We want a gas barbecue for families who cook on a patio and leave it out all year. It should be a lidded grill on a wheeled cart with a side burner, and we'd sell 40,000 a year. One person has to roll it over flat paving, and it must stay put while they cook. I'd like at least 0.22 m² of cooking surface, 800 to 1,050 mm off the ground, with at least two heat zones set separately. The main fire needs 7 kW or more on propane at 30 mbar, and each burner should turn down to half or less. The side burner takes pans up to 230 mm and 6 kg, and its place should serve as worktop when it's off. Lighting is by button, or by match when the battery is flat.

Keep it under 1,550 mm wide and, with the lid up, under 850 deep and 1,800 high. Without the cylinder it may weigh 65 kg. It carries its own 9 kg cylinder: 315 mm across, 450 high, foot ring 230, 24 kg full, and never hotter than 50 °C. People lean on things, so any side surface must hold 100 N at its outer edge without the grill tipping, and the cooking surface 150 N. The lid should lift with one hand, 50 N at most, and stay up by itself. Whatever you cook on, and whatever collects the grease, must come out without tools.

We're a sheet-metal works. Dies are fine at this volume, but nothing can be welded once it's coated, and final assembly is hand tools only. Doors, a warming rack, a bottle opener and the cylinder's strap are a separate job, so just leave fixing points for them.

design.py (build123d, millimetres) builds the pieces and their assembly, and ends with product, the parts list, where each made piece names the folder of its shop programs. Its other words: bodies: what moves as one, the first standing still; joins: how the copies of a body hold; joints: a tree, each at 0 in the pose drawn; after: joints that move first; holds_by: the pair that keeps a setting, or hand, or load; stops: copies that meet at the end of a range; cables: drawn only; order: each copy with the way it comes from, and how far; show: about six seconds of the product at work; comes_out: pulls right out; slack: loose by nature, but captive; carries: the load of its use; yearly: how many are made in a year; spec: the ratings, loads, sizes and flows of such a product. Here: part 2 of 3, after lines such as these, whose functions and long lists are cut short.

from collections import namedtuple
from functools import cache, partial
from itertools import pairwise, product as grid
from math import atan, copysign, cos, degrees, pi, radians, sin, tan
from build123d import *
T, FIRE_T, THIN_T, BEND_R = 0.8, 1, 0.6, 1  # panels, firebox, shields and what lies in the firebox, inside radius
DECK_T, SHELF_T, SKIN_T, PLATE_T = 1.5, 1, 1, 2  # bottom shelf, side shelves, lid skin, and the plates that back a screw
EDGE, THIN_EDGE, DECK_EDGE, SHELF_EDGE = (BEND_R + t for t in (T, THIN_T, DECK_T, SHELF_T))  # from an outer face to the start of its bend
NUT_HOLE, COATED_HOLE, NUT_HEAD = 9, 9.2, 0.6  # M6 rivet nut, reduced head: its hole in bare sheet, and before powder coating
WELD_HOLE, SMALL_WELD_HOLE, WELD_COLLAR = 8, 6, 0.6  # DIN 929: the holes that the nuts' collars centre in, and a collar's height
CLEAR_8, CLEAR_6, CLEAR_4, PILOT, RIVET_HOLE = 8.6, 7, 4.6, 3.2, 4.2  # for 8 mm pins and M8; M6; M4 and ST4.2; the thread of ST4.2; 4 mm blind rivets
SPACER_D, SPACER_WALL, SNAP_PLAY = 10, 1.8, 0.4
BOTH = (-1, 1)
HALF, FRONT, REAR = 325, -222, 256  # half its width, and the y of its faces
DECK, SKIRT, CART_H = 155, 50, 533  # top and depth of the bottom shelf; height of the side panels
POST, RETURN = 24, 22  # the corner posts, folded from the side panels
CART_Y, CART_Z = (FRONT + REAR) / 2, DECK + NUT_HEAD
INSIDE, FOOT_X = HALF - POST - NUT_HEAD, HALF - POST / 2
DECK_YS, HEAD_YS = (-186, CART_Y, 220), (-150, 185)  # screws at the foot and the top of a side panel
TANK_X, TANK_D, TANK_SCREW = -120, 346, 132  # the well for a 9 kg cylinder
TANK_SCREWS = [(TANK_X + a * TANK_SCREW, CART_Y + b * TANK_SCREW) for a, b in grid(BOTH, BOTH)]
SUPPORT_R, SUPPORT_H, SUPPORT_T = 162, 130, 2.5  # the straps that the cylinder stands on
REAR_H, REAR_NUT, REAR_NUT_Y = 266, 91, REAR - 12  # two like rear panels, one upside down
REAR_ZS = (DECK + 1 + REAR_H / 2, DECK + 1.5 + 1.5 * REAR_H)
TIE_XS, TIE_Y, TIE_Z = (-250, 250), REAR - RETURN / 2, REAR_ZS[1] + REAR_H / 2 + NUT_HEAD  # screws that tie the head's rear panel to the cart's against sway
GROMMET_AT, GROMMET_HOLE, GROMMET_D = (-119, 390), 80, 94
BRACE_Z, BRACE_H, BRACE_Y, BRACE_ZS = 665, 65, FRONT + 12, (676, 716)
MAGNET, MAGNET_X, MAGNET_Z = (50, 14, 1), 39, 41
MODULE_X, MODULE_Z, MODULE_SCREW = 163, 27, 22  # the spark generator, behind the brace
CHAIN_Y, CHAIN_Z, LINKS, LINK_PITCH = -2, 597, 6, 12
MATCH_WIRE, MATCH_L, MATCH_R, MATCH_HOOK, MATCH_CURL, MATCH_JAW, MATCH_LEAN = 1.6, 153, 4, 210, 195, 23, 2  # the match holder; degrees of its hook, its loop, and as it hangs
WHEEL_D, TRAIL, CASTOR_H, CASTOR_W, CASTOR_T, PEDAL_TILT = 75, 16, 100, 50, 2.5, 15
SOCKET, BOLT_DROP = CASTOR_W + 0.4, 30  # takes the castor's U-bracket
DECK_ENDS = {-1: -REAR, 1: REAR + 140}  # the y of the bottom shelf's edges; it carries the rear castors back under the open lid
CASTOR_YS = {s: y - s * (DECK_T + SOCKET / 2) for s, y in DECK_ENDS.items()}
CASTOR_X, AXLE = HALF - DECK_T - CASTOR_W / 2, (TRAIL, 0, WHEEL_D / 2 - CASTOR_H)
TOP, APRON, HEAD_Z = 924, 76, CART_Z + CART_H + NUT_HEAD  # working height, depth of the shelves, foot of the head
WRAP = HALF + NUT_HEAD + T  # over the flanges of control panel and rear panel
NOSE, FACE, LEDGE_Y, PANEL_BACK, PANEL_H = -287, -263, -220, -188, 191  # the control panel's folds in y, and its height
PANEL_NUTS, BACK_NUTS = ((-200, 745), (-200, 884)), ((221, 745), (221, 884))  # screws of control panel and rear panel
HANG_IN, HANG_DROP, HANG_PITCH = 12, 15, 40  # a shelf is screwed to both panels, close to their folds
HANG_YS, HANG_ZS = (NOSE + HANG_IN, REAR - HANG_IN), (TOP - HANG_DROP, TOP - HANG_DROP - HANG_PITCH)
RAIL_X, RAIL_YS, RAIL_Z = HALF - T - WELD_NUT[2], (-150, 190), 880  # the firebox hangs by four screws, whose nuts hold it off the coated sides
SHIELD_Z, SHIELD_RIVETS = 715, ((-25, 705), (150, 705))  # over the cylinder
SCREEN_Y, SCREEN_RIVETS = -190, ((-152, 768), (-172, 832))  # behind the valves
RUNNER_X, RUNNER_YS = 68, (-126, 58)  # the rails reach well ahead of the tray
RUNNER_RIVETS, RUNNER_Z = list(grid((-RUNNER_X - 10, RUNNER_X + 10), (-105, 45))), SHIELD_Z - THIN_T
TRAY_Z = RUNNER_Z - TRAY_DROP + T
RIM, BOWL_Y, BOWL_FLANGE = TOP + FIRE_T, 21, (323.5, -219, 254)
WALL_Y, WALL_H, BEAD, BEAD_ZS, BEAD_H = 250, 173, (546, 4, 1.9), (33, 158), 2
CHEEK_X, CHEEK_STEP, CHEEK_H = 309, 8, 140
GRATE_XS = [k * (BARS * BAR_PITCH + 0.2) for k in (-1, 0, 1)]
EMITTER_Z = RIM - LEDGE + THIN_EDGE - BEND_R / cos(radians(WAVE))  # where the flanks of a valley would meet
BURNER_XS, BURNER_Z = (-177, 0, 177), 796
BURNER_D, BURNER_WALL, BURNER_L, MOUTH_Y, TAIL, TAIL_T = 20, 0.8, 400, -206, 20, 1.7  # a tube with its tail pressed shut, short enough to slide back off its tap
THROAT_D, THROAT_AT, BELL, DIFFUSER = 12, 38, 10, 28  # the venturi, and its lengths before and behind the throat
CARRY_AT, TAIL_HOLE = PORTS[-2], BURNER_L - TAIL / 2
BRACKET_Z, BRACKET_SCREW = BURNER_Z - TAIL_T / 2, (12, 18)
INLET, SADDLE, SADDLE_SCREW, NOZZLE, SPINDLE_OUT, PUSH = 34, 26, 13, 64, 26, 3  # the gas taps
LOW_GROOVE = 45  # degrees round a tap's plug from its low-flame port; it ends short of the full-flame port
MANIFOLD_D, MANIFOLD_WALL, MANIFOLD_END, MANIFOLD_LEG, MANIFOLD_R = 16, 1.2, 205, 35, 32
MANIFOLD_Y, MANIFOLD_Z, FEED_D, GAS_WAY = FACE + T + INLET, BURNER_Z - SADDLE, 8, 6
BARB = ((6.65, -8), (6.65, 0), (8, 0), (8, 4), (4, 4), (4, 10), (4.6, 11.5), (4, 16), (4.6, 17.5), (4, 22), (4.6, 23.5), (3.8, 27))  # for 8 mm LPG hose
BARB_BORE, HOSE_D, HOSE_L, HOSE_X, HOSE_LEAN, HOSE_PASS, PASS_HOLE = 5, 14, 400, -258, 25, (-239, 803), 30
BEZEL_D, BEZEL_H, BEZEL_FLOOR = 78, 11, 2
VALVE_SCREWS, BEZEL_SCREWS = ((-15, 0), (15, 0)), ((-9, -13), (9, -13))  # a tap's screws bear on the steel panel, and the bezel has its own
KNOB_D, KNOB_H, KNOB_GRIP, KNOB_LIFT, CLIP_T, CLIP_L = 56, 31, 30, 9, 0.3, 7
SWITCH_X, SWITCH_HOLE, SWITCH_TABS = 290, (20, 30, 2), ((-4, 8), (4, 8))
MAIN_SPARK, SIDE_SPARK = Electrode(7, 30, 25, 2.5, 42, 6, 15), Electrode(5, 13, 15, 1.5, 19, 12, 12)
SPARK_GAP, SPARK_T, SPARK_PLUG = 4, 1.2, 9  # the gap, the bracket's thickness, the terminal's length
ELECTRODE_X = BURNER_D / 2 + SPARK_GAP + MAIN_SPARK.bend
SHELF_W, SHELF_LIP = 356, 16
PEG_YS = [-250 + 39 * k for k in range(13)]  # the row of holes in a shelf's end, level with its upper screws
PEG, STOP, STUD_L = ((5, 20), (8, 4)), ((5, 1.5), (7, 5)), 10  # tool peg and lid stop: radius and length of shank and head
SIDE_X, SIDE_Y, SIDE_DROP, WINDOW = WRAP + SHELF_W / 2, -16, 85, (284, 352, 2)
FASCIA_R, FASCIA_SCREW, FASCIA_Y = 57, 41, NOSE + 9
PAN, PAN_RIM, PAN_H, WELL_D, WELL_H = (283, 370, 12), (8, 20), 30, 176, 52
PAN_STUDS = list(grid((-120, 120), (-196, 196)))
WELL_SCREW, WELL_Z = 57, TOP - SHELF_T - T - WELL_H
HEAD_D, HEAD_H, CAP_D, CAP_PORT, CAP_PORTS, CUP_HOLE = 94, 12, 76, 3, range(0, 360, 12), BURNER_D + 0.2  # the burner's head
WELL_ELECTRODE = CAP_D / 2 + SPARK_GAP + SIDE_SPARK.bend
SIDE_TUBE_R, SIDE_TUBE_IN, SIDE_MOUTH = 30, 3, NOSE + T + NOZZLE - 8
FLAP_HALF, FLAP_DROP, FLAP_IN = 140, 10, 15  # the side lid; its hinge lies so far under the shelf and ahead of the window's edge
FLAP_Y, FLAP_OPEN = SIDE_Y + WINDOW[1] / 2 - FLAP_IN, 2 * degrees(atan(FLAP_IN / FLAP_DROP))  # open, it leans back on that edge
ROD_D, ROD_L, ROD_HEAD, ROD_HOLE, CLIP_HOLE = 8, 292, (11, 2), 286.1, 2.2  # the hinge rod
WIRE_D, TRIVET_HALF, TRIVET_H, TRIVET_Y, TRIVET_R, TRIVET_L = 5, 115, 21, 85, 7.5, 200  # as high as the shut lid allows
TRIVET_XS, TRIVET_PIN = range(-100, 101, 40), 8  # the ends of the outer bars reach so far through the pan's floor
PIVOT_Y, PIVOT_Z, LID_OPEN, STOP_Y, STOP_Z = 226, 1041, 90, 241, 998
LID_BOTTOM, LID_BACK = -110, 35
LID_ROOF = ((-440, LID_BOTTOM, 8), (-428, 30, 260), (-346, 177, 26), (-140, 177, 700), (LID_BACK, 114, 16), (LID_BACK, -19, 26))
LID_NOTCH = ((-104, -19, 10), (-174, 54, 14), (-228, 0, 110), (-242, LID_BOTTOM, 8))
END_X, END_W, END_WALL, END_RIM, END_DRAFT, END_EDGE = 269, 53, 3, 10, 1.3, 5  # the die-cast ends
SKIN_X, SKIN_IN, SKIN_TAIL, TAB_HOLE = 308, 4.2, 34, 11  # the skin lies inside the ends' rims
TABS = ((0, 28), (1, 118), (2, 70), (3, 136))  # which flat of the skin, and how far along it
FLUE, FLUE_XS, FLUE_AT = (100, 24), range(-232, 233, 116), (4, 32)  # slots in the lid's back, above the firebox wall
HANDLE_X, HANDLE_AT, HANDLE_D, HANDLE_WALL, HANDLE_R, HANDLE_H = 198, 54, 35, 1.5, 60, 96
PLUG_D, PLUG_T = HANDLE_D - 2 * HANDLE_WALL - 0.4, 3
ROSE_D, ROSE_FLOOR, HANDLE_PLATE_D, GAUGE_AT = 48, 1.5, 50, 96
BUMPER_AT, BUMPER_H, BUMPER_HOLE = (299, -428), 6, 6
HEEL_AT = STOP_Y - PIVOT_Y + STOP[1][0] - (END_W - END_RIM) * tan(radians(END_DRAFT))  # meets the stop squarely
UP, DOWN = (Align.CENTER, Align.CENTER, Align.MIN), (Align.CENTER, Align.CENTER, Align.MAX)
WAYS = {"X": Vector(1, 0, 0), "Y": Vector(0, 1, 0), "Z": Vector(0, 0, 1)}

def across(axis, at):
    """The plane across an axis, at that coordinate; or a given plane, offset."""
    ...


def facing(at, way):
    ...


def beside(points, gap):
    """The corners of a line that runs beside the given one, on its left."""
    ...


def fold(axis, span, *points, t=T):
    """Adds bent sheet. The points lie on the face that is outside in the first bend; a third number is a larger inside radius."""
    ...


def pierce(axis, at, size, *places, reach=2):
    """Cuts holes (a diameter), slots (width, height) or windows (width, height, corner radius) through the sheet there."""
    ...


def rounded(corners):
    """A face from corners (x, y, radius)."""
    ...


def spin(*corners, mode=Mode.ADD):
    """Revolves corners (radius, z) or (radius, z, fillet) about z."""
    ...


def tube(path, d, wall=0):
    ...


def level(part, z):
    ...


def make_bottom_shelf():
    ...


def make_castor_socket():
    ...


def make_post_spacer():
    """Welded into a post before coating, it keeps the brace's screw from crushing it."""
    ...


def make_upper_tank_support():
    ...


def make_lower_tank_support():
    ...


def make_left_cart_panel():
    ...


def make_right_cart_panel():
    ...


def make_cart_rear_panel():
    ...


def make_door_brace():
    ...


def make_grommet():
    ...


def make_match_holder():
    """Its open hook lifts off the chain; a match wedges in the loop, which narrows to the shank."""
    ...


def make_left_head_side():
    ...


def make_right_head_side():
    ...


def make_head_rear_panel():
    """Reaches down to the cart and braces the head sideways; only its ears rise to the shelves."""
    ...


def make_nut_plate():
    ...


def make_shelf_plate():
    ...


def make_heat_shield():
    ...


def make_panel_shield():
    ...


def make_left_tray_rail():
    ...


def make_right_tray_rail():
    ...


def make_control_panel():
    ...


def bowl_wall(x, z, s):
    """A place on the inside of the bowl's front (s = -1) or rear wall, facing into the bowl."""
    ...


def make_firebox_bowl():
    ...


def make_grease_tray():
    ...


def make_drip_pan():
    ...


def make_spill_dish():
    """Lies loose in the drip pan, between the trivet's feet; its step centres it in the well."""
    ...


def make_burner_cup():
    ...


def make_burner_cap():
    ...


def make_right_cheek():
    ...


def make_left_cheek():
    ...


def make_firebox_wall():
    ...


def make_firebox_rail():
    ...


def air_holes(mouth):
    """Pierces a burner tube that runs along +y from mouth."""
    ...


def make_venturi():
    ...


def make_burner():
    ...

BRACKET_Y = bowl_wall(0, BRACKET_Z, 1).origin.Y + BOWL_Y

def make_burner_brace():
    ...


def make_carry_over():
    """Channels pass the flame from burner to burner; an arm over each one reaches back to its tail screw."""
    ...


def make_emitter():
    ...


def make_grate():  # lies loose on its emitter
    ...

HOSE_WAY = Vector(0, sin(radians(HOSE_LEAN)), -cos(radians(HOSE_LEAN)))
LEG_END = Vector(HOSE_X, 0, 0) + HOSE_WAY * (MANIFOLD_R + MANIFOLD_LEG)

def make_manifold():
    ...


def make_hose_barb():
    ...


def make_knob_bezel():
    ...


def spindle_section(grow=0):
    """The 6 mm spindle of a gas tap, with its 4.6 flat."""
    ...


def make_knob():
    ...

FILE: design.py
# Shelves and side burner

def shelf(s):
    """Adds a shelf that reaches out toward s."""
    wide, edge, tab, span = s * SHELF_W, SHELF_EDGE, 2 * HANG_IN, lambda a, b: sorted((s * a, s * b))
    bend, whole = partial(fold, t=SHELF_T), [(3, SHELF_W - 3)]
    bend("X", span(edge, SHELF_W - edge), (NOSE, edge - APRON), (NOSE, 0), (REAR, 0), (REAR, edge - APRON))
    bend("Y", (NOSE + edge, REAR - edge), (s * 100, 0), (wide, 0), (wide, edge - APRON))
    bend("Y", (NOSE + 110, REAR - 110), (wide, -30), (wide, -APRON), (wide - s * SHELF_LIP, -APRON))  # a grip for moving the grill
    bend("Y", (NOSE + tab + 4, REAR - tab - 4), (s * 100, 0), (0, 0), (0, -SHELF_LIP))
    for y, way, lips in ((NOSE, 1, whole if s < 0 else [(3, SHELF_W / 2 - 24), (SHELF_W / 2 + 24, SHELF_W - 3)]), (REAR, -1, whole)):
        bend("Z", (edge - APRON, -edge - 0.5), (s * 30, y), (0, y), (0, y + way * tab))
        for lip in lips:
            bend("X", span(*lip), (y, -30), (y, -APRON), (y + way * SHELF_LIP, -APRON))
    pierce("X", 0, 11, *grid(HANG_YS, [z - TOP for z in HANG_ZS]))  # clears the head of a rivet nut
    pierce("Z", 0, (3, 44), *grid([s * x for x in (11, 19, 27)], range(-237, 220, 50)))
    pierce("X", wide, 6.4, *grid(PEG_YS, [-HANG_DROP]))


def make_left_shelf():
    with BuildPart() as left:
        shelf(-1)
    return left.part


def make_burner_shelf():
    with BuildPart() as right:
        shelf(1)
        pierce("Z", 0, WINDOW, (SHELF_W / 2, SIDE_Y))
        pierce("Z", -APRON, CLEAR_4, *[(SHELF_W / 2 + s * FASCIA_SCREW, FASCIA_Y) for s in BOTH])
    return right.part


def make_fascia():
    with BuildPart() as fascia:
        with BuildSketch(Plane.XZ):
            Circle(FASCIA_R)
            with Locations((0, -EDGE)):
                Rectangle(3 * FASCIA_R, 2 * FASCIA_R, align=(Align.CENTER, Align.MIN), mode=Mode.SUBTRACT)
        extrude(amount=-T)
        for s in BOTH:
            fold("X", (s * FASCIA_SCREW - 12, s * FASCIA_SCREW + 12), (0, -10), (0, 0), (SHELF_LIP, 0))
        pierce("Z", 0, CLEAR_4, *[(s * FASCIA_SCREW, FASCIA_Y - NOSE) for s in BOTH])
        pierce("Y", 0, (9, 20), (0, APRON - SIDE_DROP + 5.5))
        pierce("Y", 0, CLEAR_4, *[(u, APRON - SIDE_DROP + v) for u, v in VALVE_SCREWS + BEZEL_SCREWS])
    return fascia.part


def make_side_lid():
    back, groove, floor = FLAP_IN - 2, -148 - FLAP_Y, FLAP_DROP - SHELF_T - PAN_H  # the groove leans, so that a finger hooks in
    with BuildPart() as lid:
        fold("X", (EDGE - FLAP_HALF, FLAP_HALF - EDGE), (back, 0), (back, FLAP_DROP), (groove, FLAP_DROP), (groove - 8, floor + T), (groove - 36, floor + T), (groove - 28, FLAP_DROP), (groove - 41, FLAP_DROP))
        fold("Y", (groove + 2, back - EDGE), (-FLAP_HALF, -FLAP_DROP), (-FLAP_HALF, FLAP_DROP), (FLAP_HALF, FLAP_DROP), (FLAP_HALF, -FLAP_DROP))
        pierce("X", 0, CLEAR_8, (0, 0), reach=FLAP_HALF + 1)
    return lid.part


def make_hinge_rod():
    with BuildPart() as rod:
        Cylinder(ROD_D / 2, ROD_L, align=DOWN)
        Cylinder(ROD_HEAD[0] / 2, ROD_HEAD[1], align=UP)
        pierce("Y", 0, CLIP_HOLE, (0, -ROD_HOLE), reach=ROD_D)
    return rod.part


SIDE_TUBE = (SIDE_MOUTH - SIDE_Y, TOP - SIDE_DROP - WELL_Z)  # its mouth, from the middle of the cup's underside


def make_side_burner_tube():
    with BuildPart() as pipe:
        with BuildLine() as path:
            FilletPolyline((0, *SIDE_TUBE), (0, 0, SIDE_TUBE[1]), (0, 0, SIDE_TUBE_IN), radius=SIDE_TUBE_R)
        tube(path.wire(), BURNER_D, BURNER_WALL)
        air_holes(Pos(0, *SIDE_TUBE))
    return pipe.part


def make_burner_strap():
    with BuildPart() as strap:
        with BuildSketch():
            RectangleRounded(2 * WELL_SCREW + 18, 36, 6)
        extrude(amount=-FIRE_T)
        pierce("Z", 0, BURNER_D + 2, (0, 0))
        pierce("Z", 0, CLEAR_4, (-WELL_SCREW, 0), (WELL_SCREW, 0))
    return strap.part


TRIVET_LEG, TRIVET_END = (TRIVET_HALF, TRIVET_H), (TRIVET_L / 2, TRIVET_PIN + TRIVET_H + WIRE_D)


def hoop(half, high):
    with BuildPart() as wire:
        with BuildLine() as path:
            FilletPolyline(*[(s * half, 0, z) for s, z in ((-1, 0), (-1, high), (1, high), (1, 0))], radius=TRIVET_R)
        tube(path.wire(), WIRE_D)
    return wire.part


def make_trivet_leg():
    return hoop(*TRIVET_LEG)


def make_trivet_end_bar():  # its ends locate the trivet in the pan's holes
    return hoop(*TRIVET_END)


def make_trivet_bar():
    with BuildPart() as bar:
        Cylinder(WIRE_D / 2, TRIVET_L, rotation=(90, 0, 0))
    return bar.part


def post_profile(shank, head):
    """A headed post on an M6 stud."""
    (r, long), (big, high) = shank, head
    return [(0, -STUD_L), (3, -STUD_L), (3, 0), (r, 0), (r, long), (big, long), (big, long + high - 1), (big - 1, long + high), (0, long + high)]


def make_tool_peg():
    with BuildPart() as peg:
        spin(*post_profile(*PEG))
    return peg.part


def make_lid_stop():
    with BuildPart() as stop:
        spin(*post_profile(*STOP))
    return stop.part


# Lid

SKIN = beside(LID_ROOF, -SKIN_IN)


def on_skin(flat, along):
    """A place on the outside of one of the skin's flats; z points outward."""
    way = (SKIN[flat + 1] - SKIN[flat]).normalized()
    at = SKIN[flat] + way * along
    return Plane((0, at.X, at.Y), x_dir=(1, 0, 0), z_dir=(0, -way.Y, way.X))


def make_lid_skin():
    foot, wide = SKIN[0] + (SKIN[1] - SKIN[0]).normalized() * 8, SKIN_X - BEND_R - SKIN_T
    roof = [(p.X, p.Y, c[2] - SKIN_IN - SKIN_T) for p, c in zip(SKIN[1:-1], LID_ROOF[1:])]
    lip = on_skin(0, 1)
    with BuildPart() as skin:
        fold("X", (-wide, wide), (foot.X, foot.Y), *roof, (SKIN[-1].X, SKIN_TAIL), t=SKIN_T)
        fold(Plane(lip.origin, x_dir=lip.y_dir, z_dir=(1, 0, 0)), (2 - END_X, END_X - 2), (20, 0), (0, 0), (0, -15), t=SKIN_T)
        for flat, along in TABS:
            at = on_skin(flat, along)
            for s in BOTH:
                fold(Plane(at.origin, x_dir=(1, 0, 0), z_dir=at.y_dir), (-11, 11), (s * (SKIN_X - 10), 0), (s * SKIN_X, 0), (s * SKIN_X, 2 * TAB_HOLE - 3), t=SKIN_T)
        for s in BOTH:
            pierce("X", s * SKIN_X, CLEAR_4, *BOSSES)
        pierce(on_skin(0, HANDLE_AT), 0, CLEAR_6, (-HANDLE_X, 0), (HANDLE_X, 0))
        pierce(on_skin(1, GAUGE_AT), 0, 10.4, (0, 0))
        pierce(on_skin(*FLUE_AT), 0, FLUE, *grid(FLUE_XS, [0]))
    return skin.part


BOSSES = [tuple(on_skin(*tab).offset(-TAB_HOLE).origin)[1:] for tab in TABS]


@cache
def end_body(wall=0):
    """The right end of the lid; z is outward from its mouth."""
    with BuildPart() as body:
        with BuildSketch():
            add(rounded(LID_ROOF + LID_NOTCH))
            if wall:
                offset(amount=-wall)
        extrude(amount=END_W - wall, taper=END_DRAFT)
        fillet(level(body.part, END_W - wall), END_EDGE - wall)
        with Locations((0, 0, END_W - wall)):  # the recess for the pivot's head
            Cone(10 + wall, 11 + wall, 2, align=DOWN, mode=Mode.SUBTRACT)
        fillet(level(body.part, END_W - wall - 2).filter_by(lambda e: e.is_closed), 1)
        if not wall:  # the heel that meets the stop
            with BuildSketch():
                with Locations((LID_BACK - 8, HEEL_AT)):
                    RectangleRounded(21, 9, 2.5, align=Align.MIN)
            extrude(amount=END_W, taper=END_DRAFT)
    return body.part

def make_right_lid_end(drilled=True):
    inner = END_W - END_WALL
    with BuildPart() as end:
        add(end_body())
        add(end_body(END_WALL), mode=Mode.SUBTRACT)
        with BuildSketch():  # along the firebox only a narrow rim is left
            add(rounded([(-410, -130, 0), (60, -130, 0), (60, SKIN_TAIL, 0), (0, SKIN_TAIL, 0), (-150, 90, 0), (-410, -60, 0)]))
        extrude(amount=END_W - END_RIM, taper=END_DRAFT, mode=Mode.SUBTRACT)
        with Locations((0, 0, CHEEK_X + FIRE_T + 1 - END_X)):
            Cone(7, 7.5, inner - 1.5 - (CHEEK_X + FIRE_T + 1 - END_X), align=UP)
            Cone(4.4, 4.15, END_RIM, align=UP, mode=Mode.SUBTRACT)
        with Locations(*[(*at, SKIN_X - END_X) for at in BOSSES]):
            Cone(4.2, 4.7, inner + END_X - SKIN_X + 0.5, align=UP)
            Cone(1.95, 1.7, 10.5, align=UP, mode=Mode.SUBTRACT)  # cored for ST4.2 in cast aluminium
        fillet([edge for edge in level(end.part, inner) + level(end.part, inner - 2).sort_by(SortBy.RADIUS)[:1] if edge.is_closed], 1)
        if drilled:
            pierce("Y", LID_BOTTOM, BUMPER_HOLE, (BUMPER_AT[1], BUMPER_AT[0] - END_X), reach=5)
    return end.part


def make_left_lid_end(drilled=True):
    return mirror(make_right_lid_end(drilled), Plane.XY)


def make_handle():
    with BuildPart() as handle:
        with BuildLine() as path:
            FilletPolyline(*[(s * HANDLE_X, 0, z) for s, z in ((-1, 0), (-1, HANDLE_H), (1, HANDLE_H), (1, 0))], radius=HANDLE_R)
        tube(path.wire(), HANDLE_D, HANDLE_WALL)
    return handle.part


def disc(d, t, hole):
    with BuildPart() as blank:
        Cylinder(d / 2, t, align=UP)
        Hole(hole / 2)
    return blank.part


def make_handle_plug():  # carries a rivet nut
    return disc(PLUG_D, PLUG_T, NUT_HOLE)


def make_handle_plate():  # clamps the skin against the whole bezel
    return disc(HANDLE_PLATE_D, PLATE_T, CLEAR_6)


def make_handle_bezel():
    r = HANDLE_D / 2 + 0.3
    with BuildPart() as bezel:
        spin((3.6, 0), (ROSE_D / 2, 0), (ROSE_D / 2, 2.2, 0.6), (r + 1.8, 4.5, 0.6), (r + 0.3, 4.5), (r, ROSE_FLOOR, 0.3), (3.5, ROSE_FLOOR))
    return bezel.part


def make_bumper():
    with BuildPart() as bumper:
        spin((0, BUMPER_H), (6.5, BUMPER_H, 1.5), (7.5, 0), (3.1, 0), (3.1, -END_WALL - 0.1), (3.8, -END_WALL - 0.6), (2.4, -7), (0, -7))
        with Locations((0, 0, BUMPER_H)):
            Cone(1.6, 2.5, 5, align=DOWN, mode=Mode.SUBTRACT)
    return bumper.part


# Bought parts

@cache
def make_screw(d, long, head, high, point=0):
    with BuildPart() as screw:
        spin((0, -long), (d / 2 - (1.7 if point else 0.5), -long), (d / 2, (point or 0.5) - long), (d / 2, 0), (head / 2, 0), (head / 2, high, 0.6 * high), (0, high))
        with Locations((0, 0, high)):
            for turn in (0, 90):
                Box(0.55 * head, 0.12 * head, high, rotation=(0, 0, turn), mode=Mode.SUBTRACT)
    return screw.part


@cache
def make_nut(d, flats, high):
    with BuildPart() as nut:
        with BuildSketch():
            RegularPolygon(flats / 2, 6, major_radius=False)
            Circle(d / 2, mode=Mode.SUBTRACT)
        extrude(amount=high)
    return nut.part

def make_flange_nut(d, flats, high, flange):
    with BuildPart() as nut:
        add(make_nut(d, flats, high))
        spin((d / 2, 0), (flange / 2, 0), (flange / 2, 0.18 * high), (flats / 2, 0.34 * high), (d / 2, 0.34 * high))
    return nut.part


def make_weld_nut(d, flats, high, hole):  # as welded, with its three projections melted down
    with BuildPart() as nut:
        add(make_nut(d, flats, high))
        Cylinder(hole / 2 - 0.05, WELD_COLLAR, align=DOWN)
        Cylinder(0.55 * d, WELD_COLLAR, align=DOWN, mode=Mode.SUBTRACT)
    return nut.part


def make_wing_nut():
    with BuildPart() as nut:
        Cone(4, 3.2, 5.2, align=UP)
        with BuildSketch(Plane.YZ):
            Polygon((3, 1.8), (10, 9), (7, 10.4), (2.5, 5), (-2.5, 5), (-7, 10.4), (-10, 9), (-3, 1.8), align=None)
        extrude(amount=0.8, both=True)
        Cylinder(2, 30, mode=Mode.SUBTRACT)
    return nut.part


def make_rivet_nut():
    with BuildPart() as nut:
        spin((3.1, NUT_HEAD), (4.95, NUT_HEAD), (4.95, 0), (4.45, 0), (4.45, -13.9), (3, -13.9), (3, -7.4), (3.1, -7.4))
    return nut.part


def make_blind_rivet():
    with BuildPart() as rivet:
        spin((0, 0.5), (1.2, 0.5), (1.2, 1.5), (4.2, 0.6), (4.2, 0), (2, 0), (2, -T - THIN_T), (2.9, -T - THIN_T, 0.3), (2.9, -4), (1.8, -7, 1), (0, -7))
    return rivet.part


def make_weld_stud():
    with BuildPart() as stud:
        spin((0, 0), (3.75, 0), (3.75, 0.7), (3, 0.7), (3, 10), (0, 10))
    return stud.part


def make_pivot_pin():
    with BuildPart() as pin:
        spin((0, -16), (3.2, -16), (4, -14.5), (4, 0), (7, 0), (7, 2), (6, 3), (0, 3))
        pierce("Y", 0, CLIP_HOLE, (0, -12.5), reach=5)
    return pin.part


def make_r_clip():
    with BuildPart() as clip:
        with BuildLine() as wire:
            leg = Line((16, 0), (-17, 0))
            loop = JernArc(leg @ 1, leg % 1, 4.5, -225)
            dip = JernArc(loop @ 1, loop % 1, 3, 45)
            rise = Line(dip @ 1, dip @ 1 + (1, 0))
            TangentArc(rise @ 1, (5, 5.6), tangent=rise % 1)
        tube(wire.wire(), 2)
    return clip.part


def make_castor_head():
    half, high = CASTOR_W / 2, DECK - DECK_T - CASTOR_H
    with BuildPart() as head:
        fold("Y", (1 - half, half - 1), (-half, high), (-half, 0), (half, 0), (half, high), t=CASTOR_T)
        chamfer(level(head.part, high).filter_by(Axis.Y), 0.8)
        with Locations((0, -12, 0), (0, 12, 0)):  # two webs bear the bolt's squeeze
            Box(CASTOR_W - CASTOR_T, 2, 36, align=UP)
        spin((0, 0), (27, 0, 3), (27, -7), (6, -7), (6, -10.4), (9, -10.4), (9, -12), (0, -12))
        pierce("X", 0, 6.4, (0, DECK - BOLT_DROP - CASTOR_H), reach=SOCKET)
    return head.part


def make_castor_fork(pedal=0):
    with BuildPart() as fork:
        spin((6.1, -7.2), (28, -7.2, 2), (28, -16), (25.5, -16), (25.5, -10.2), (6.1, -10.2))
        for s in BOTH:
            with BuildSketch(across("Y", s * 15.5)):
                add(rounded([(-22, -9, 0), (22, -9, 0), (TRAIL + 11, AXLE[2] - 11, 10), (TRAIL - 7, AXLE[2] - 11, 10)]))
            extrude(amount=1.25, both=True)
            with Locations(Location((TRAIL, s * 16.75 + pedal * (s > 0), AXLE[2]), (-s * 90, 0, 0))):
                Cylinder(7, 3, align=UP)
        with Locations(Location(AXLE, (90, 0, 0))):
            Cylinder(4, 39)
    return fork.part


def make_castor_pedal():
    with BuildPart() as pedal:
        Box(92, 2, 12, align=(Align.CENTER, Align.MIN, Align.CENTER))
        with Locations((-42, 0, 5), (42, 0, 5)):
            Box(16, 16, 2, align=(Align.CENTER, Align.MIN, Align.CENTER))
        pierce("Y", 1, 8.2, (0, 0))
    return pedal.part


def make_castor_wheel():
    half = [(9, 14), (9, 7), (27, 7), (28, 12.5), (WHEEL_D / 2, 12.5, 6)]
    with BuildPart() as wheel:
        spin((4.1, 14), *half, *[(c[0], -c[1], *c[2:]) for c in half[::-1]], (4.1, -14))
    return wheel.part


def make_chain():
    with BuildSketch(Plane.YZ) as oval:
        SlotOverall(LINK_PITCH + 1.8, 6.2, rotation=90)
    with BuildPart() as link:
        tube(oval.sketch.wire(), 2)
    with BuildPart() as chain:
        for k in range(LINKS):
            add(Location((0, 0, -3.8 - LINK_PITCH * k), (0, 0, 90 * k)) * link.part)
    return chain.part


def make_magnet():
    with BuildPart() as magnet:
        Box(MAGNET[0] + 4, MAGNET[1] + 3, 1.2, align=UP)
        with BuildSketch():
            RectangleRounded(MAGNET[0] - SNAP_PLAY, MAGNET[1] - SNAP_PLAY, 1)
        extrude(amount=-14)
        with Locations((0, -3.5, 1.2), (0, 3.5, 1.2)):  # the poles
            Box(32, 1.5, 1, align=UP)
        snap_barbs(MAGNET[0])
    return magnet.part


def snap_barbs(hole):
    with BuildSketch(Plane.XZ) as barbs:
        for s in BOTH:
            add(rounded([(s * (hole / 2 - 1), -T - 0.25, 0), (s * (hole / 2 + 0.7), -T - 0.25, 0), (s * (hole / 2 - 1), -9, 0)]))
    extrude(barbs.sketch, amount=3, both=True)


def make_switch_body():
    with BuildPart() as body:
        with BuildSketch():
            RectangleRounded(25, 37, 5)
        extrude(amount=4)
        with BuildSketch():
            RectangleRounded(SWITCH_HOLE[0] - SNAP_PLAY, SWITCH_HOLE[1] - SNAP_PLAY, 2)
        extrude(amount=-14)
        snap_barbs(SWITCH_HOLE[0])
        pierce("Z", 4, (17.4, 27.4, 3.2), (0, 0), reach=8)
        with Locations(*[(*at, -14) for at in SWITCH_TABS]):
            Box(0.8, 2.8, 6, align=DOWN)
    return body.part


def make_switch_button():
    with BuildPart() as button:
        with BuildSketch(Plane.XY.offset(-2)):
            RectangleRounded(17, 27, 3)
        extrude(amount=9)
        fillet(level(button, 7), 1.5)
    return button.part


MODULE_PINS = [*grid((-24, -8, 8, 24), [8]), *grid((-8, 8, 24), [-12])]  # four spark outlets; two for the switch, and the return


def make_spark_module():
    low = T - MODULE_Z
    with BuildPart() as module:
        with Locations((0, low, -T)):
            Box(64, 44, 60, align=(Align.CENTER, Align.MIN, Align.MAX))
        fillet(module.edges().filter_by(Axis.X), 2)
        pierce("Z", 0, 14.6, (0, 0), reach=56.3)
        pierce("Z", 0, 18, (0, 0), reach=6)
        pierce("Y", low, PILOT, *[(s * MODULE_SCREW, -RETURN / 2) for s in BOTH], reach=11)
        with Locations(*[(*at, -T - 60) for at in MODULE_PINS]):
            Cylinder(1.5, 6, align=DOWN)
    return module.part


def make_cell_cap():
    with BuildPart() as cap:
        spin((0, -6), (9, -6), (9, -T), (11, -T), (11, 0.5), (0, 0.5))
        with Locations((0, 0, 0.5)):  # for a coin
            Box(2, 14, 3, mode=Mode.SUBTRACT)
    return cap.part


def make_cell():
    with BuildPart() as cell:
        spin((0, 0), (7.15, 0), (7.15, 49.1), (2.55, 49.1), (2.55, 50.3), (0, 50.3))
    return cell.part


def make_electrode(size):
    """The ceramic in its hole and the bracket's screw fix where the tip points."""
    r, plug, high = size.rod / 2, 0.8 * size.wire, size.high - size.wire / 2
    with BuildPart() as electrode:
        spin((0, -size.down - SPARK_PLUG), (plug, -size.down - SPARK_PLUG), (plug, -size.down), (r, -size.down), (r, size.up), (0, size.up))
        Cylinder(r + 1.5, SPARK_T + 4, align=UP)
        with BuildSketch():
            SlotCenterPoint((size.screw / 2, 0), (size.screw, 0), 12)
        extrude(amount=SPARK_T)
        pierce("Z", 0, 4.3, (size.screw, 0))
        with BuildLine() as wire:
            FilletPolyline((0, 0, size.up - 1), (0, 0, high), (-size.bend, 0, high), radius=1.2 * size.wire)
        tube(wire.wire(), size.wire)
    return electrode.part


def valve_body():
    """Adds a plug valve with its spindle along z, and the seat for its jet at the back."""
    with BuildSketch() as plate:
        for x, y in (VALVE_SCREWS[1], BEZEL_SCREWS[1]):
            SlotCenterPoint((0, y), (x, y), 10)
    extrude(plate.sketch, amount=-4)
    spin((0, 0), (10.5, 0), (10.5, 12 - NOZZLE), (8.8, 12 - NOZZLE), (8.8, 3 - NOZZLE), (7, -NOZZLE), (0, -NOZZLE))
    pierce("Z", 0, 4, *VALVE_SCREWS, *BEZEL_SCREWS, reach=5)


def valve_bore():
    spin((0, 0), (3.1, 0), (3.1, -4), (7.05, -4), (7.05, -42), (GAS_WAY / 2, -42), (GAS_WAY / 2, -NOZZLE), (0, -NOZZLE), mode=Mode.SUBTRACT)


def make_main_valve_body():
    with BuildPart() as body:
        valve_body()
        with Locations((0, -SADDLE + 1, -INLET)):
            Box(16, SADDLE - 6, 2 * SADDLE_SCREW + 9, align=(Align.CENTER, Align.MIN, Align.CENTER))
        pierce("X", 0, MANIFOLD_D + 1.6, (-SADDLE, -INLET), reach=9)
        with Locations(Location((0, 5 - SADDLE, -INLET), (-90, 0, 0))):  # the spigot that enters the manifold
            Cylinder(FEED_D / 2 - 0.1, 6, align=UP)
        pierce("Y", -SADDLE, GAS_WAY, (0, -INLET), reach=SADDLE)
        pierce("Y", -SADDLE, 4, *[(0, s * SADDLE_SCREW - INLET) for s in BOTH], reach=11)
        valve_bore()
    return body.part


def make_side_valve_body():
    with BuildPart() as body:
        valve_body()
        with BuildPart(mode=Mode.PRIVATE) as tail:
            spin((0, -8), (6, -8), (6, 4), *BARB[4:], (0, BARB[-1][1]))
        add(Location((-16, 0, -INLET), (0, -90, 0)) * tail.part)
        pierce("X", -25, BARB_BORE, (0, -INLET), reach=25)
        valve_bore()
    return body.part


def make_valve_plug():
    with BuildPart() as plug:
        spin((3.05, -4), (7, -4), (7, -42), (GAS_WAY / 2, -42), (GAS_WAY / 2, 4 - INLET), (0, 4 - INLET), (0, -8 - PUSH), (3.05, -8 - PUSH))
        pierce("X", -4, GAS_WAY, (0, -INLET), reach=4)  # full flame after a quarter turn
        pierce("Y", 5, 0.6, (0, -INLET), reach=3)  # low flame after half a turn
        with BuildSketch(Plane.YZ):  # the groove that feeds the small port before the large one shuts
            with Locations((7, -INLET)):
                Rectangle(1.2, 1)
        revolve(axis=Axis.Z, revolution_arc=LOW_GROOVE, mode=Mode.SUBTRACT)
    return plug.part


def make_valve_spindle():
    with BuildPart() as spindle:
        extrude(spindle_section(), amount=SPINDLE_OUT)
        spin((0, -8), (3, -8), (3, 6), (0, 6))
    return spindle.part


def make_knob_clip():
    with BuildPart() as clip:
        extrude(spindle_section(CLIP_T) - spindle_section(), amount=-CLIP_L)
        with Locations((0, 1.6, -CLIP_L / 2)):  # the leaf that presses on the flat
            Box(3, 0.4, 5)
        with Locations((0, -3, 0)):
            Box(0.6, 2, CLIP_L, align=DOWN, mode=Mode.SUBTRACT)
        for s in BOTH:  # the barbs that bite into the knob
            extrude(Plane.XZ * rounded([(s * 3.1, -2, 0), (s * 3.6, -5, 0), (s * 3.1, -5, 0)]), amount=0.6, both=True)
    return clip.part


def make_jet():
    with BuildPart() as jet:
        with BuildSketch():
            RegularPolygon(3.5, 6, major_radius=False)
        extrude(amount=2.5)
        spin((0, -4.5), (3, -4.5), (3, 2.5), (2.1, 3.5), (0, 3.5))
        spin((0, -4.5), (1.5, -4.5), (1.5, 1.1), (0.425, 2.2), (0.425, 3.5), (0, 3.5), mode=Mode.SUBTRACT)
    return jet.part


def make_saddle_clamp():
    with BuildPart() as clamp:
        with BuildSketch(Plane.YZ):
            Circle(MANIFOLD_D / 2 + 2)
            with Locations((0, -2)):
                Rectangle(2 * SADDLE_SCREW + 9, 2)
            Circle(MANIFOLD_D / 2, mode=Mode.SUBTRACT)
            with Locations((0, -1)):
                Rectangle(50, 20, align=(Align.CENTER, Align.MIN), mode=Mode.SUBTRACT)
        extrude(amount=8, both=True)
        pierce("Z", -8, 8.2, (0, -SADDLE_SCREW), (0, SADDLE_SCREW), reach=5)
        pierce("Z", -2, 4.3, (0, -SADDLE_SCREW), (0, SADDLE_SCREW))
    return clamp.part


def make_saddle_seal():
    with BuildPart() as seal:
        with BuildSketch(Plane.YZ):
            Circle(MANIFOLD_D / 2 + 1)
            Circle(MANIFOLD_D / 2, mode=Mode.SUBTRACT)
        extrude(amount=8, both=True)
        Cylinder(7, 20, align=UP, mode=Mode.INTERSECT)
        pierce("Z", 8, FEED_D - 0.2, (0, 0), reach=4)
    return seal.part


def make_supply_hose():
    with BuildPart() as hose:
        spin((4, 0), (HOSE_D / 2, 0), (HOSE_D / 2, HOSE_L), (4, HOSE_L))
    return hose.part


HOSE_FROM, HOSE_TO = Vector(MANIFOLD_END + 6, MANIFOLD_Y, MANIFOLD_Z), Vector(SIDE_X - 22, NOSE + T + INLET, TOP - SIDE_DROP)


def make_side_hose():
    run, lead = HOSE_TO - HOSE_FROM, Vector(60, 0, 0)
    with BuildPart() as hose:
        with BuildLine() as path:
            FilletPolyline((0, 0, 0), lead * 0.7, run - lead * 1.1, run, radius=90)
        tube(path.wire(), HOSE_D, HOSE_D / 2 - 4)
    return hose.part


def make_hose_grommet():
    r = PASS_HOLE / 2
    with BuildPart() as grommet:
        spin((r - 3, 2.2), (r + 3.5, 2.2, 0.9), (r + 3.5, 0), (r, 0), (r, -1), (r + 1.2, -1), (r - 0.5, -4.5), (r - 3, -4.5))
    return grommet.part


def make_hose_clip():
    with BuildPart() as clip:
        Cylinder(HOSE_D / 2 + 0.5, 7)
        with Locations((HOSE_D / 2 + 1, 0, 0)):
            Box(4, 5, 7)
        Cylinder(HOSE_D / 2 - 0.2, 7, mode=Mode.SUBTRACT)
    return clip.part


def make_regulator():
    with BuildPart() as regulator:
        spin((0, -62), (7, -62), (7, -70), (15, -70), (15, -88), (0, -88))
        spin((0, -62), (7, -62), (7, 4), *BARB[4:], (0, BARB[-1][1]))
        with Locations(Location((0, 0, -32), (90, 0, 0))):
            Cylinder(27, 10)
            Cylinder(18, 30)
        pierce("Z", 0, BARB_BORE, (0, 0), reach=90)
    return regulator.part


def make_gauge():
    with BuildPart() as gauge:
        spin((0, -45), (2, -45), (2, -9), (5, -9), (5, 0), (37, 0), (37, 3), (31, 11, 2), (27, 11), (27, 8), (0, 8))
        with Locations((0, 8, 8)):  # the hand
            Box(2, 26, 1, align=UP)
        with Locations((0, 0, 8)):
            with PolarLocations(23, 11, -45, 297):
                Box(5, 1, 0.6, mode=Mode.SUBTRACT)
    return gauge.part


# Places

X, Y, Z = WAYS.values()
LID = Location((0, PIVOT_Y, PIVOT_Z), (-LID_OPEN, 0, 0))
FLAT_YZ = Location(Plane.YZ)  # for pieces that are drawn in side view
VALVES = [Location((x, FACE + T, BURNER_Z), (90, 0, 0)) for x in BURNER_XS] + [Location((SIDE_X, NOSE + T, TOP - SIDE_DROP), (90, 0, 0))]
BOWL, PAN_AT, CUP = Pos(0, BOWL_Y, RIM), Pos(SIDE_X, SIDE_Y, TOP - SHELF_T), Pos(SIDE_X, SIDE_Y, WELL_Z + HEAD_H)
MOUTHS = [(x, MOUTH_Y, BURNER_Z) for x in BURNER_XS] + [(SIDE_X, SIDE_MOUTH, TOP - SIDE_DROP)]
MANIFOLD = Pos(0, MANIFOLD_Y, MANIFOLD_Z)
INLET_BARB = MANIFOLD * facing(LEG_END, HOSE_WAY)
ELECTRODES = [BOWL * Location(bowl_wall(x + ELECTRODE_X, BURNER_Z, -1)) for x in BURNER_XS] + [PAN_AT * Location((0, WELL_ELECTRODE, -WELL_H), (0, 0, 90))]
SPARKS = 3 * [MAIN_SPARK] + [SIDE_SPARK]
CORNERS = [(-1, -1, 0), (1, -1, 90), (1, 1, 180), (-1, 1, 270)]
CASTORS = [Pos(a * CASTOR_X, CASTOR_YS[b], CASTOR_H) for a, b, _ in CORNERS]
MODULE, SWITCH = Location((MODULE_X, FRONT, BRACE_Z + MODULE_Z), (90, 0, 0)), Location((SWITCH_X, FACE, BURNER_Z), (90, 0, 0))
HANDLE, GAUGE = LID * Location(on_skin(0, HANDLE_AT)), LID * Location(on_skin(1, GAUGE_AT))
HANDLE_FEET = [HANDLE * Pos(s * HANDLE_X, 0, 0) for s in BOTH]
SPARK_SCREWS = [at * Pos(size.screw, 0, 0) for at, size in zip(ELECTRODES, SPARKS)]

BRACKET_SCREWS = [BOWL * Location(bowl_wall(x + s * BRACKET_SCREW[0], BRACKET_Z + BRACKET_SCREW[1], 1)) for x, s in grid(BURNER_XS, BOTH)]
PEGS = [(WRAP + SHELF_W, y, HANG_ZS[0]) for y in (PEG_YS[0], PEG_YS[-1])]
ROD = Location((SIDE_X - PAN[0] / 2 - T, FLAP_Y, TOP - FLAP_DROP), (0, -90, 0))
CHAIN_X = HALF - T - 4.2
SIDES = ((-1, "Left"), (1, "Right"))

# Fasteners, by job: where each one bears, and the way it comes from. For a screw, grip is what lies between that place and its head
Fixing = namedtuple("Fixing", "job at way grip host", defaults=(0, None))


def fixed(job, place, grip=0, host=None):
    return Fixing(job, place.position, Plane(place).z_dir, grip, host)


def plate_at(x, y, way):
    return Location(Plane((x, y, sum(HANG_ZS) / 2), x_dir=Y, z_dir=way))


RIVETED = [
    *[Fixing("deck", (x, y, DECK), Z, T, "Bottom shelf-1") for x, y in grid((-FOOT_X, FOOT_X), DECK_YS)],
    *[Fixing("cart rear", (s * (HALF - POST), REAR_NUT_Y, z + k * REAR_NUT), -s * X, T, f"{side} cart panel-1") for (s, side), z, k in grid(SIDES, REAR_ZS, BOTH)],
    *[Fixing("brace", (s * INSIDE, BRACE_Y, z), s * X, POST, "Door brace-1") for s, z in grid(BOTH, BRACE_ZS)],
    *[Fixing("head", (s * FOOT_X, y, HEAD_Z), -Z, T, f"{side} head side-1") for (s, side), y in grid(SIDES, HEAD_YS)],
    *[Fixing("head", (x, TIE_Y, TIE_Z), -Z, T, "Head rear panel-1") for x in TIE_XS],
    *[Fixing("panels", (s * HALF, *at), s * X, T, f"{side} head side-1") for (s, side), at in grid(SIDES, PANEL_NUTS + BACK_NUTS)],
    *[Fixing("shelves", (s * WRAP, y, z), s * X, SHELF_T + PLATE_T - NUT_HEAD, "Control panel-1" if y < 0 else "Head rear panel-1") for s, y, z in grid(BOTH, HANG_YS, HANG_ZS)],
    *[fixed("handle", at * Location((0, 0, ROSE_FLOOR + NUT_HEAD), (180, 0, 0)), ROSE_FLOOR + SKIN_T + PLATE_T, f"Handle plug-{k}") for k, at in enumerate(HANDLE_FEET, 1)]]
RAIL_NUTS = [Fixing("firebox", (s * RAIL_X, y, RAIL_Z), s * X, 0, f"Firebox rail-{k}") for (k, s), y in grid(enumerate(BOTH, 1), RAIL_YS)]
DRIVEN = [f._replace(grip=f.grip + NUT_HEAD) for f in RIVETED] + [f._replace(grip=HALF - RAIL_X) for f in RAIL_NUTS]
STUDS = [fixed("pan", PAN_AT * facing((*at, 0), -Z)) for at in PAN_STUDS]

FIXINGS = {
    "Rivet nut": [f._replace(job=f.host, grip=0) for f in RIVETED],
    **{name: [f for f in DRIVEN if f.job in jobs]
       for name, jobs in (("Screw", ("deck", "cart rear", "head", "panels", "firebox")), ("Long screw", ("shelves", "handle")), ("Brace screw", ("brace",)))},
    "Castor bolt": [Fixing("castors", (a * HALF, CASTOR_YS[b], DECK - BOLT_DROP), a * X) for a, b, _ in CORNERS],
    "Nut": [Fixing("castors", (a * (HALF - DECK_T - SOCKET - T), CASTOR_YS[b], DECK - BOLT_DROP), -a * X) for a, b, _ in CORNERS]
    + [Fixing("stops", (s * (CHEEK_X - FIRE_T), STOP_Y, STOP_Z), -s * X) for s in BOTH]
    + [Fixing("pegs", at, -X, SHELF_T + PLATE_T) for at in PEGS] + [f._replace(grip=T) for f in STUDS],
    "Blind rivet": [
        *[Fixing("shields", (s * HALF, *at), s * X) for s, at in grid(BOTH, SHIELD_RIVETS + SCREEN_RIVETS)],
        *[Fixing("tray rails", (x, y + BOWL_Y, RUNNER_Z - T), -Z) for x, y in RUNNER_RIVETS]],
    "Tapping screw": [
        *[Fixing("module", (MODULE_X + s * MODULE_SCREW, FRONT + RETURN / 2, BRACE_Z), -Z) for s in BOTH],
        *[fixed("lid ends", LID * facing((s * (SKIN_X - SKIN_T), *at), -s * X)) for s, at in grid(BOTH, BOSSES)]],
    "Small screw": [
        *[Fixing("supports", (*at, DECK), Z) for at in TANK_SCREWS], Fixing("supports", (TANK_X, CART_Y, DECK - DECK_T - SUPPORT_H), Z, SUPPORT_T),
        *[fixed("valves" if at != VALVES[3] else "side valve", at * Pos(*hole, T)) for at, hole in grid(VALVES, VALVE_SCREWS)],
        *[fixed("bezels" if at != VALVES[3] else "side bezel", at * Pos(*hole, T + BEZEL_FLOOR)) for at, hole in grid(VALVES, BEZEL_SCREWS)],
        *[fixed("braces", at, T) for at in BRACKET_SCREWS],
        *[fixed("electrodes" if at != SPARK_SCREWS[3] else "side electrode", at, SPARK_T) for at in SPARK_SCREWS],
        *[Fixing("burners", (x, MOUTH_Y + TAIL_HOLE, BURNER_Z), Z, TAIL_T / 2 + THIN_T) for x in BURNER_XS],
        *[Fixing("saddles", (x, MANIFOLD_Y + s * SADDLE_SCREW, MANIFOLD_Z - 3), -Z) for x, s in grid(BURNER_XS, BOTH)],
        *[Fixing("side burner", (SIDE_X + s * WELL_SCREW, SIDE_Y, WELL_Z + T), Z) for s in BOTH],
        *[Fixing("fascia", (SIDE_X + s * FASCIA_SCREW, FASCIA_Y, TOP - APRON), -Z, T) for s in BOTH],
        Fixing("chain", (HALF, CHAIN_Y, CHAIN_Z), X)],
    "Small nut": [
        *[Fixing("supports", (*at, DECK - DECK_T), -Z, SUPPORT_T) for at in TANK_SCREWS], Fixing("supports", (TANK_X, CART_Y, DECK - DECK_T - SUPPORT_H), -Z, SUPPORT_T),
        *[fixed("braces", at * Rot(180, 0, 0), FIRE_T) for at in BRACKET_SCREWS], fixed("side electrode", SPARK_SCREWS[3] * Rot(180, 0, 0), T),
        *[Fixing("fascia", (SIDE_X + s * FASCIA_SCREW, FASCIA_Y, TOP - APRON), Z, SHELF_T) for s in BOTH]],
    "Chain nut": [Fixing("chain post", (HALF - T, CHAIN_Y, CHAIN_Z), -X), Fixing("chain", (CHAIN_X - 1, CHAIN_Y, CHAIN_Z), -X)],
    "Wing nut": [Fixing("side burner", (SIDE_X + s * WELL_SCREW, SIDE_Y, WELL_Z - FIRE_T), -Z) for s in BOTH],
    "Weld stud": STUDS,
    "Weld nut": RAIL_NUTS,
    "Small weld nut": [  # burners and electrodes are changed from inside the firebox, with a screwdriver alone
        *[Fixing(f"brace {k}", (x, MOUTH_Y + TAIL_HOLE, BRACKET_Z), -Z, T, f"Burner brace-{k}") for k, x in enumerate(BURNER_XS, 1)],
        *[fixed("electrodes", at * Rot(180, 0, 0), FIRE_T, "Firebox bowl-1") for at in SPARK_SCREWS[:3]]]}


def copies(places, part):
    return [place * part for place in places]


def fasteners(name, part):
    return copies([facing(Vector(f.at) + f.way * f.grip, f.way) for f in FIXINGS[name]], part)


if __name__ == "__main__":
    assembly = Compound(children=[
        Pos(0, 0, DECK) * make_bottom_shelf(),  # Bottom shelf-1
        *copies([Location((a * (HALF - DECK_T), DECK_ENDS[b] - b * DECK_T, DECK), (0, 0, turn)) for a, b, turn in CORNERS], make_castor_socket()),  # Castor socket
        *copies(CASTORS[:2], make_castor_head()),  # Locking castor head
        *copies(CASTORS[:2], make_castor_fork(pedal=2.2)),  # Locking castor fork
        *copies([at * Pos(AXLE) * Location((0, 16.85, 0), (0, -PEDAL_TILT, 0)) for at in CASTORS[:2]], make_castor_pedal()),  # Locking castor pedal
        *copies([at * Location(AXLE, (90, 0, 0)) for at in CASTORS[:2]], make_castor_wheel()),  # Locking castor wheel
        *copies(CASTORS[2:], make_castor_head()),  # Castor head
        *copies(CASTORS[2:], make_castor_fork()),  # Castor fork
        *copies([at * Location(AXLE, (90, 0, 0)) for at in CASTORS[2:]], make_castor_wheel()),  # Castor wheel
        Location((TANK_X, CART_Y, DECK - DECK_T), (0, 0, 45)) * make_upper_tank_support(),  # Upper tank support-1
        Location((TANK_X, CART_Y, DECK - DECK_T), (0, 0, -45)) * make_lower_tank_support(),  # Lower tank support-1
        Pos(-HALF, 0, CART_Z) * make_left_cart_panel(),  # Left cart panel-1
        Pos(HALF, 0, CART_Z) * make_right_cart_panel(),  # Right cart panel-1
        *copies([Location((0, REAR, z), (0, 180 * k, 0)) for k, z in enumerate(REAR_ZS)], make_cart_rear_panel()),  # Cart rear panel
        Location((-HALF, GROMMET_AT[0], CART_Z + GROMMET_AT[1]), (0, -90, 0)) * make_grommet(),  # Grommet-1
        Pos(CHAIN_X, CHAIN_Y, CHAIN_Z) * make_chain(),  # Chain-1
        Location((CHAIN_X, CHAIN_Y, CHAIN_Z - LINKS * LINK_PITCH - 0.9), (180 + MATCH_LEAN, 0, 0)) * make_match_holder(),  # Match holder-1
        Pos(0, FRONT, BRACE_Z) * make_door_brace(),  # Door brace-1
        *copies([facing((s * (HALF - T), BRACE_Y, z), -s * X) for s, z in grid(BOTH, BRACE_ZS)], make_post_spacer()),  # Post spacer
        *copies([Location((s * MAGNET_X, FRONT, BRACE_Z + MAGNET_Z), (90, 0, 0)) for s in BOTH], make_magnet()),  # Door magnet
        MODULE * make_spark_module(),  # Spark module-1
        MODULE * Pos(0, 0, -56.3) * make_cell(),  # Cell-1
        MODULE * make_cell_cap(),  # Cell cap-1
        Pos(-HALF, 0, HEAD_Z) * make_left_head_side(),  # Left head side-1
        Pos(HALF, 0, HEAD_Z) * make_right_head_side(),  # Right head side-1
        Pos(0, REAR, TOP) * make_head_rear_panel(),  # Head rear panel-1
        Pos(0, 0, SHIELD_Z) * make_heat_shield(),  # Heat shield-1
        Pos(0, SCREEN_Y, BURNER_Z) * make_panel_shield(),  # Panel shield-1
        Pos(-RUNNER_X, BOWL_Y, RUNNER_Z) * make_left_tray_rail(),  # Left tray rail-1
        Pos(RUNNER_X, BOWL_Y, RUNNER_Z) * make_right_tray_rail(),  # Right tray rail-1
        Pos(0, BOWL_Y, TRAY_Z) * make_grease_tray(),  # Grease tray-1
        BOWL * make_firebox_bowl(),  # Firebox bowl-1
        Pos(-CHEEK_X, 0, RIM) * FLAT_YZ * make_left_cheek(),  # Left cheek-1
        Pos(CHEEK_X, 0, RIM) * FLAT_YZ * make_right_cheek(),  # Right cheek-1
        Pos(0, WALL_Y, RIM) * make_firebox_wall(),  # Firebox wall-1
        *copies([Location((s * RAIL_X, sum(RAIL_YS) / 2, TOP), (0, 0, 90 - 90 * s)) for s in BOTH], make_firebox_rail()),  # Firebox rail
        *copies([Pos(x, BRACKET_Y, BRACKET_Z) for x in BURNER_XS], make_burner_brace()),  # Burner brace
        *copies(map(Pos, MOUTHS[:3]), make_burner()),  # Burner
        *copies([facing(Vector(mouth) + THROAT_AT * Y, -Y) for mouth in MOUTHS], make_venturi()),  # Venturi
        Pos(0, MOUTH_Y + CARRY_AT, BURNER_Z + BURNER_D / 2) * make_carry_over(),  # Carry-over-1
        *copies([Pos(x, BOWL_Y, EMITTER_Z) for x in GRATE_XS], make_emitter()),  # Emitter
        *copies([Pos(x, BOWL_Y, EMITTER_Z) for x in GRATE_XS], make_grate()),  # Grate
        Pos(0, 0, TOP) * make_control_panel(),  # Control panel-1
        *copies([plate_at(s * (WRAP - T), y, -s * X) for s, y in grid(BOTH, HANG_YS)], make_nut_plate()),  # Nut plate
        facing((WRAP, *HOSE_PASS), X) * make_hose_grommet(),  # Hose grommet-1
        MANIFOLD * make_manifold(),  # Manifold-1
        *copies([INLET_BARB, MANIFOLD * facing((MANIFOLD_END, 0, 0), X)], make_hose_barb()),  # Hose barb
        *copies(VALVES[:3], make_main_valve_body()),  # Valve body
        *copies(VALVES[:3], make_valve_plug()),  # Valve plug
        *copies(VALVES[:3], make_valve_spindle()),  # Valve spindle
        VALVES[3] * make_side_valve_body(),  # Side valve body-1
        VALVES[3] * Rot(0, 0, -90) * make_valve_plug(),  # Side valve plug-1
        VALVES[3] * make_valve_spindle(),  # Side valve spindle-1
        *copies([at * Location((0, 0, -NOZZLE), (180, 0, 0)) for at in VALVES], make_jet()),  # Jet
        *copies([MANIFOLD * Pos(x, 0, 0) for x in BURNER_XS], make_saddle_seal()),  # Saddle seal
        *copies([MANIFOLD * Pos(x, 0, 0) for x in BURNER_XS], make_saddle_clamp()),  # Saddle clamp
        *copies([at * Pos(0, 0, T) for at in VALVES], make_knob_bezel()),  # Knob bezel
        *copies([at * Pos(0, 0, T + KNOB_LIFT) for at in VALVES], make_knob()),  # Knob
        *copies([at * Pos(0, 0, SPINDLE_OUT) for at in VALVES], make_knob_clip()),  # Knob clip
        SWITCH * make_switch_body(),  # Igniter switch-1
        SWITCH * make_switch_button(),  # Igniter button-1
        INLET_BARB * Pos(0, 0, 6) * make_supply_hose(),  # Supply hose-1
        INLET_BARB * Location((0, 0, HOSE_L + 12), (180, 0, 0)) * make_regulator(),  # Regulator-1
        Pos(HOSE_FROM) * make_side_hose(),  # Side hose-1
        *copies([INLET_BARB * Pos(0, 0, 15), INLET_BARB * Pos(0, 0, HOSE_L - 3), facing(HOSE_FROM + 9 * X, X), facing(HOSE_TO - 9 * X, X)], make_hose_clip()),  # Hose clip
        Pos(-WRAP, 0, TOP) * make_left_shelf(),  # Left shelf-1
        Pos(WRAP, 0, TOP) * make_burner_shelf(),  # Burner shelf-1
        *copies([plate_at(s * (WRAP + SHELF_T), y, s * X) for s, y in grid(BOTH, HANG_YS)] + [plate_at(x - SHELF_T, y, -X) for x, y, _ in PEGS], make_shelf_plate()),  # Shelf plate
        Pos(SIDE_X, NOSE, TOP - APRON) * make_fascia(),  # Fascia-1
        *copies([facing(at, X) for at in PEGS], make_tool_peg()),  # Tool peg
        PAN_AT * make_drip_pan(),  # Drip pan-1
        CUP * make_burner_cup(),  # Burner cup-1
        CUP * Rot(180, 0, 90) * make_burner_cap(),  # Burner cap-1
        CUP * Pos(0, 0, -HEAD_H) * make_side_burner_tube(),  # Side burner tube-1
        CUP * Pos(0, 0, -HEAD_H) * make_burner_strap(),  # Burner strap-1
        PAN_AT * Pos(0, 0, -PAN_H) * make_spill_dish(),  # Spill dish-1
        *copies([PAN_AT * Pos(0, s * TRIVET_Y, -PAN_H) for s in BOTH], make_trivet_leg()),  # Trivet leg
        *copies([PAN_AT * Pos(x, 0, TRIVET_H + WIRE_D - PAN_H) for x in TRIVET_XS[1:-1]], make_trivet_bar()),  # Trivet bar

        *copies([PAN_AT * Location((x, 0, -PAN_H - TRIVET_PIN), (0, 0, 90)) for x in (TRIVET_XS[0], TRIVET_XS[-1])], make_trivet_end_bar()),  # Trivet end bar
        Pos(SIDE_X, FLAP_Y, TOP - FLAP_DROP) * make_side_lid(),  # Side lid-1
        ROD * make_hinge_rod(),  # Hinge rod-1
        LID * make_lid_skin(),  # Lid skin-1
        LID * Pos(-END_X, 0, 0) * FLAT_YZ * make_left_lid_end(),  # Left lid end-1
        LID * Pos(END_X, 0, 0) * FLAT_YZ * make_right_lid_end(),  # Right lid end-1
        HANDLE * Pos(0, 0, ROSE_FLOOR) * make_handle(),  # Handle-1
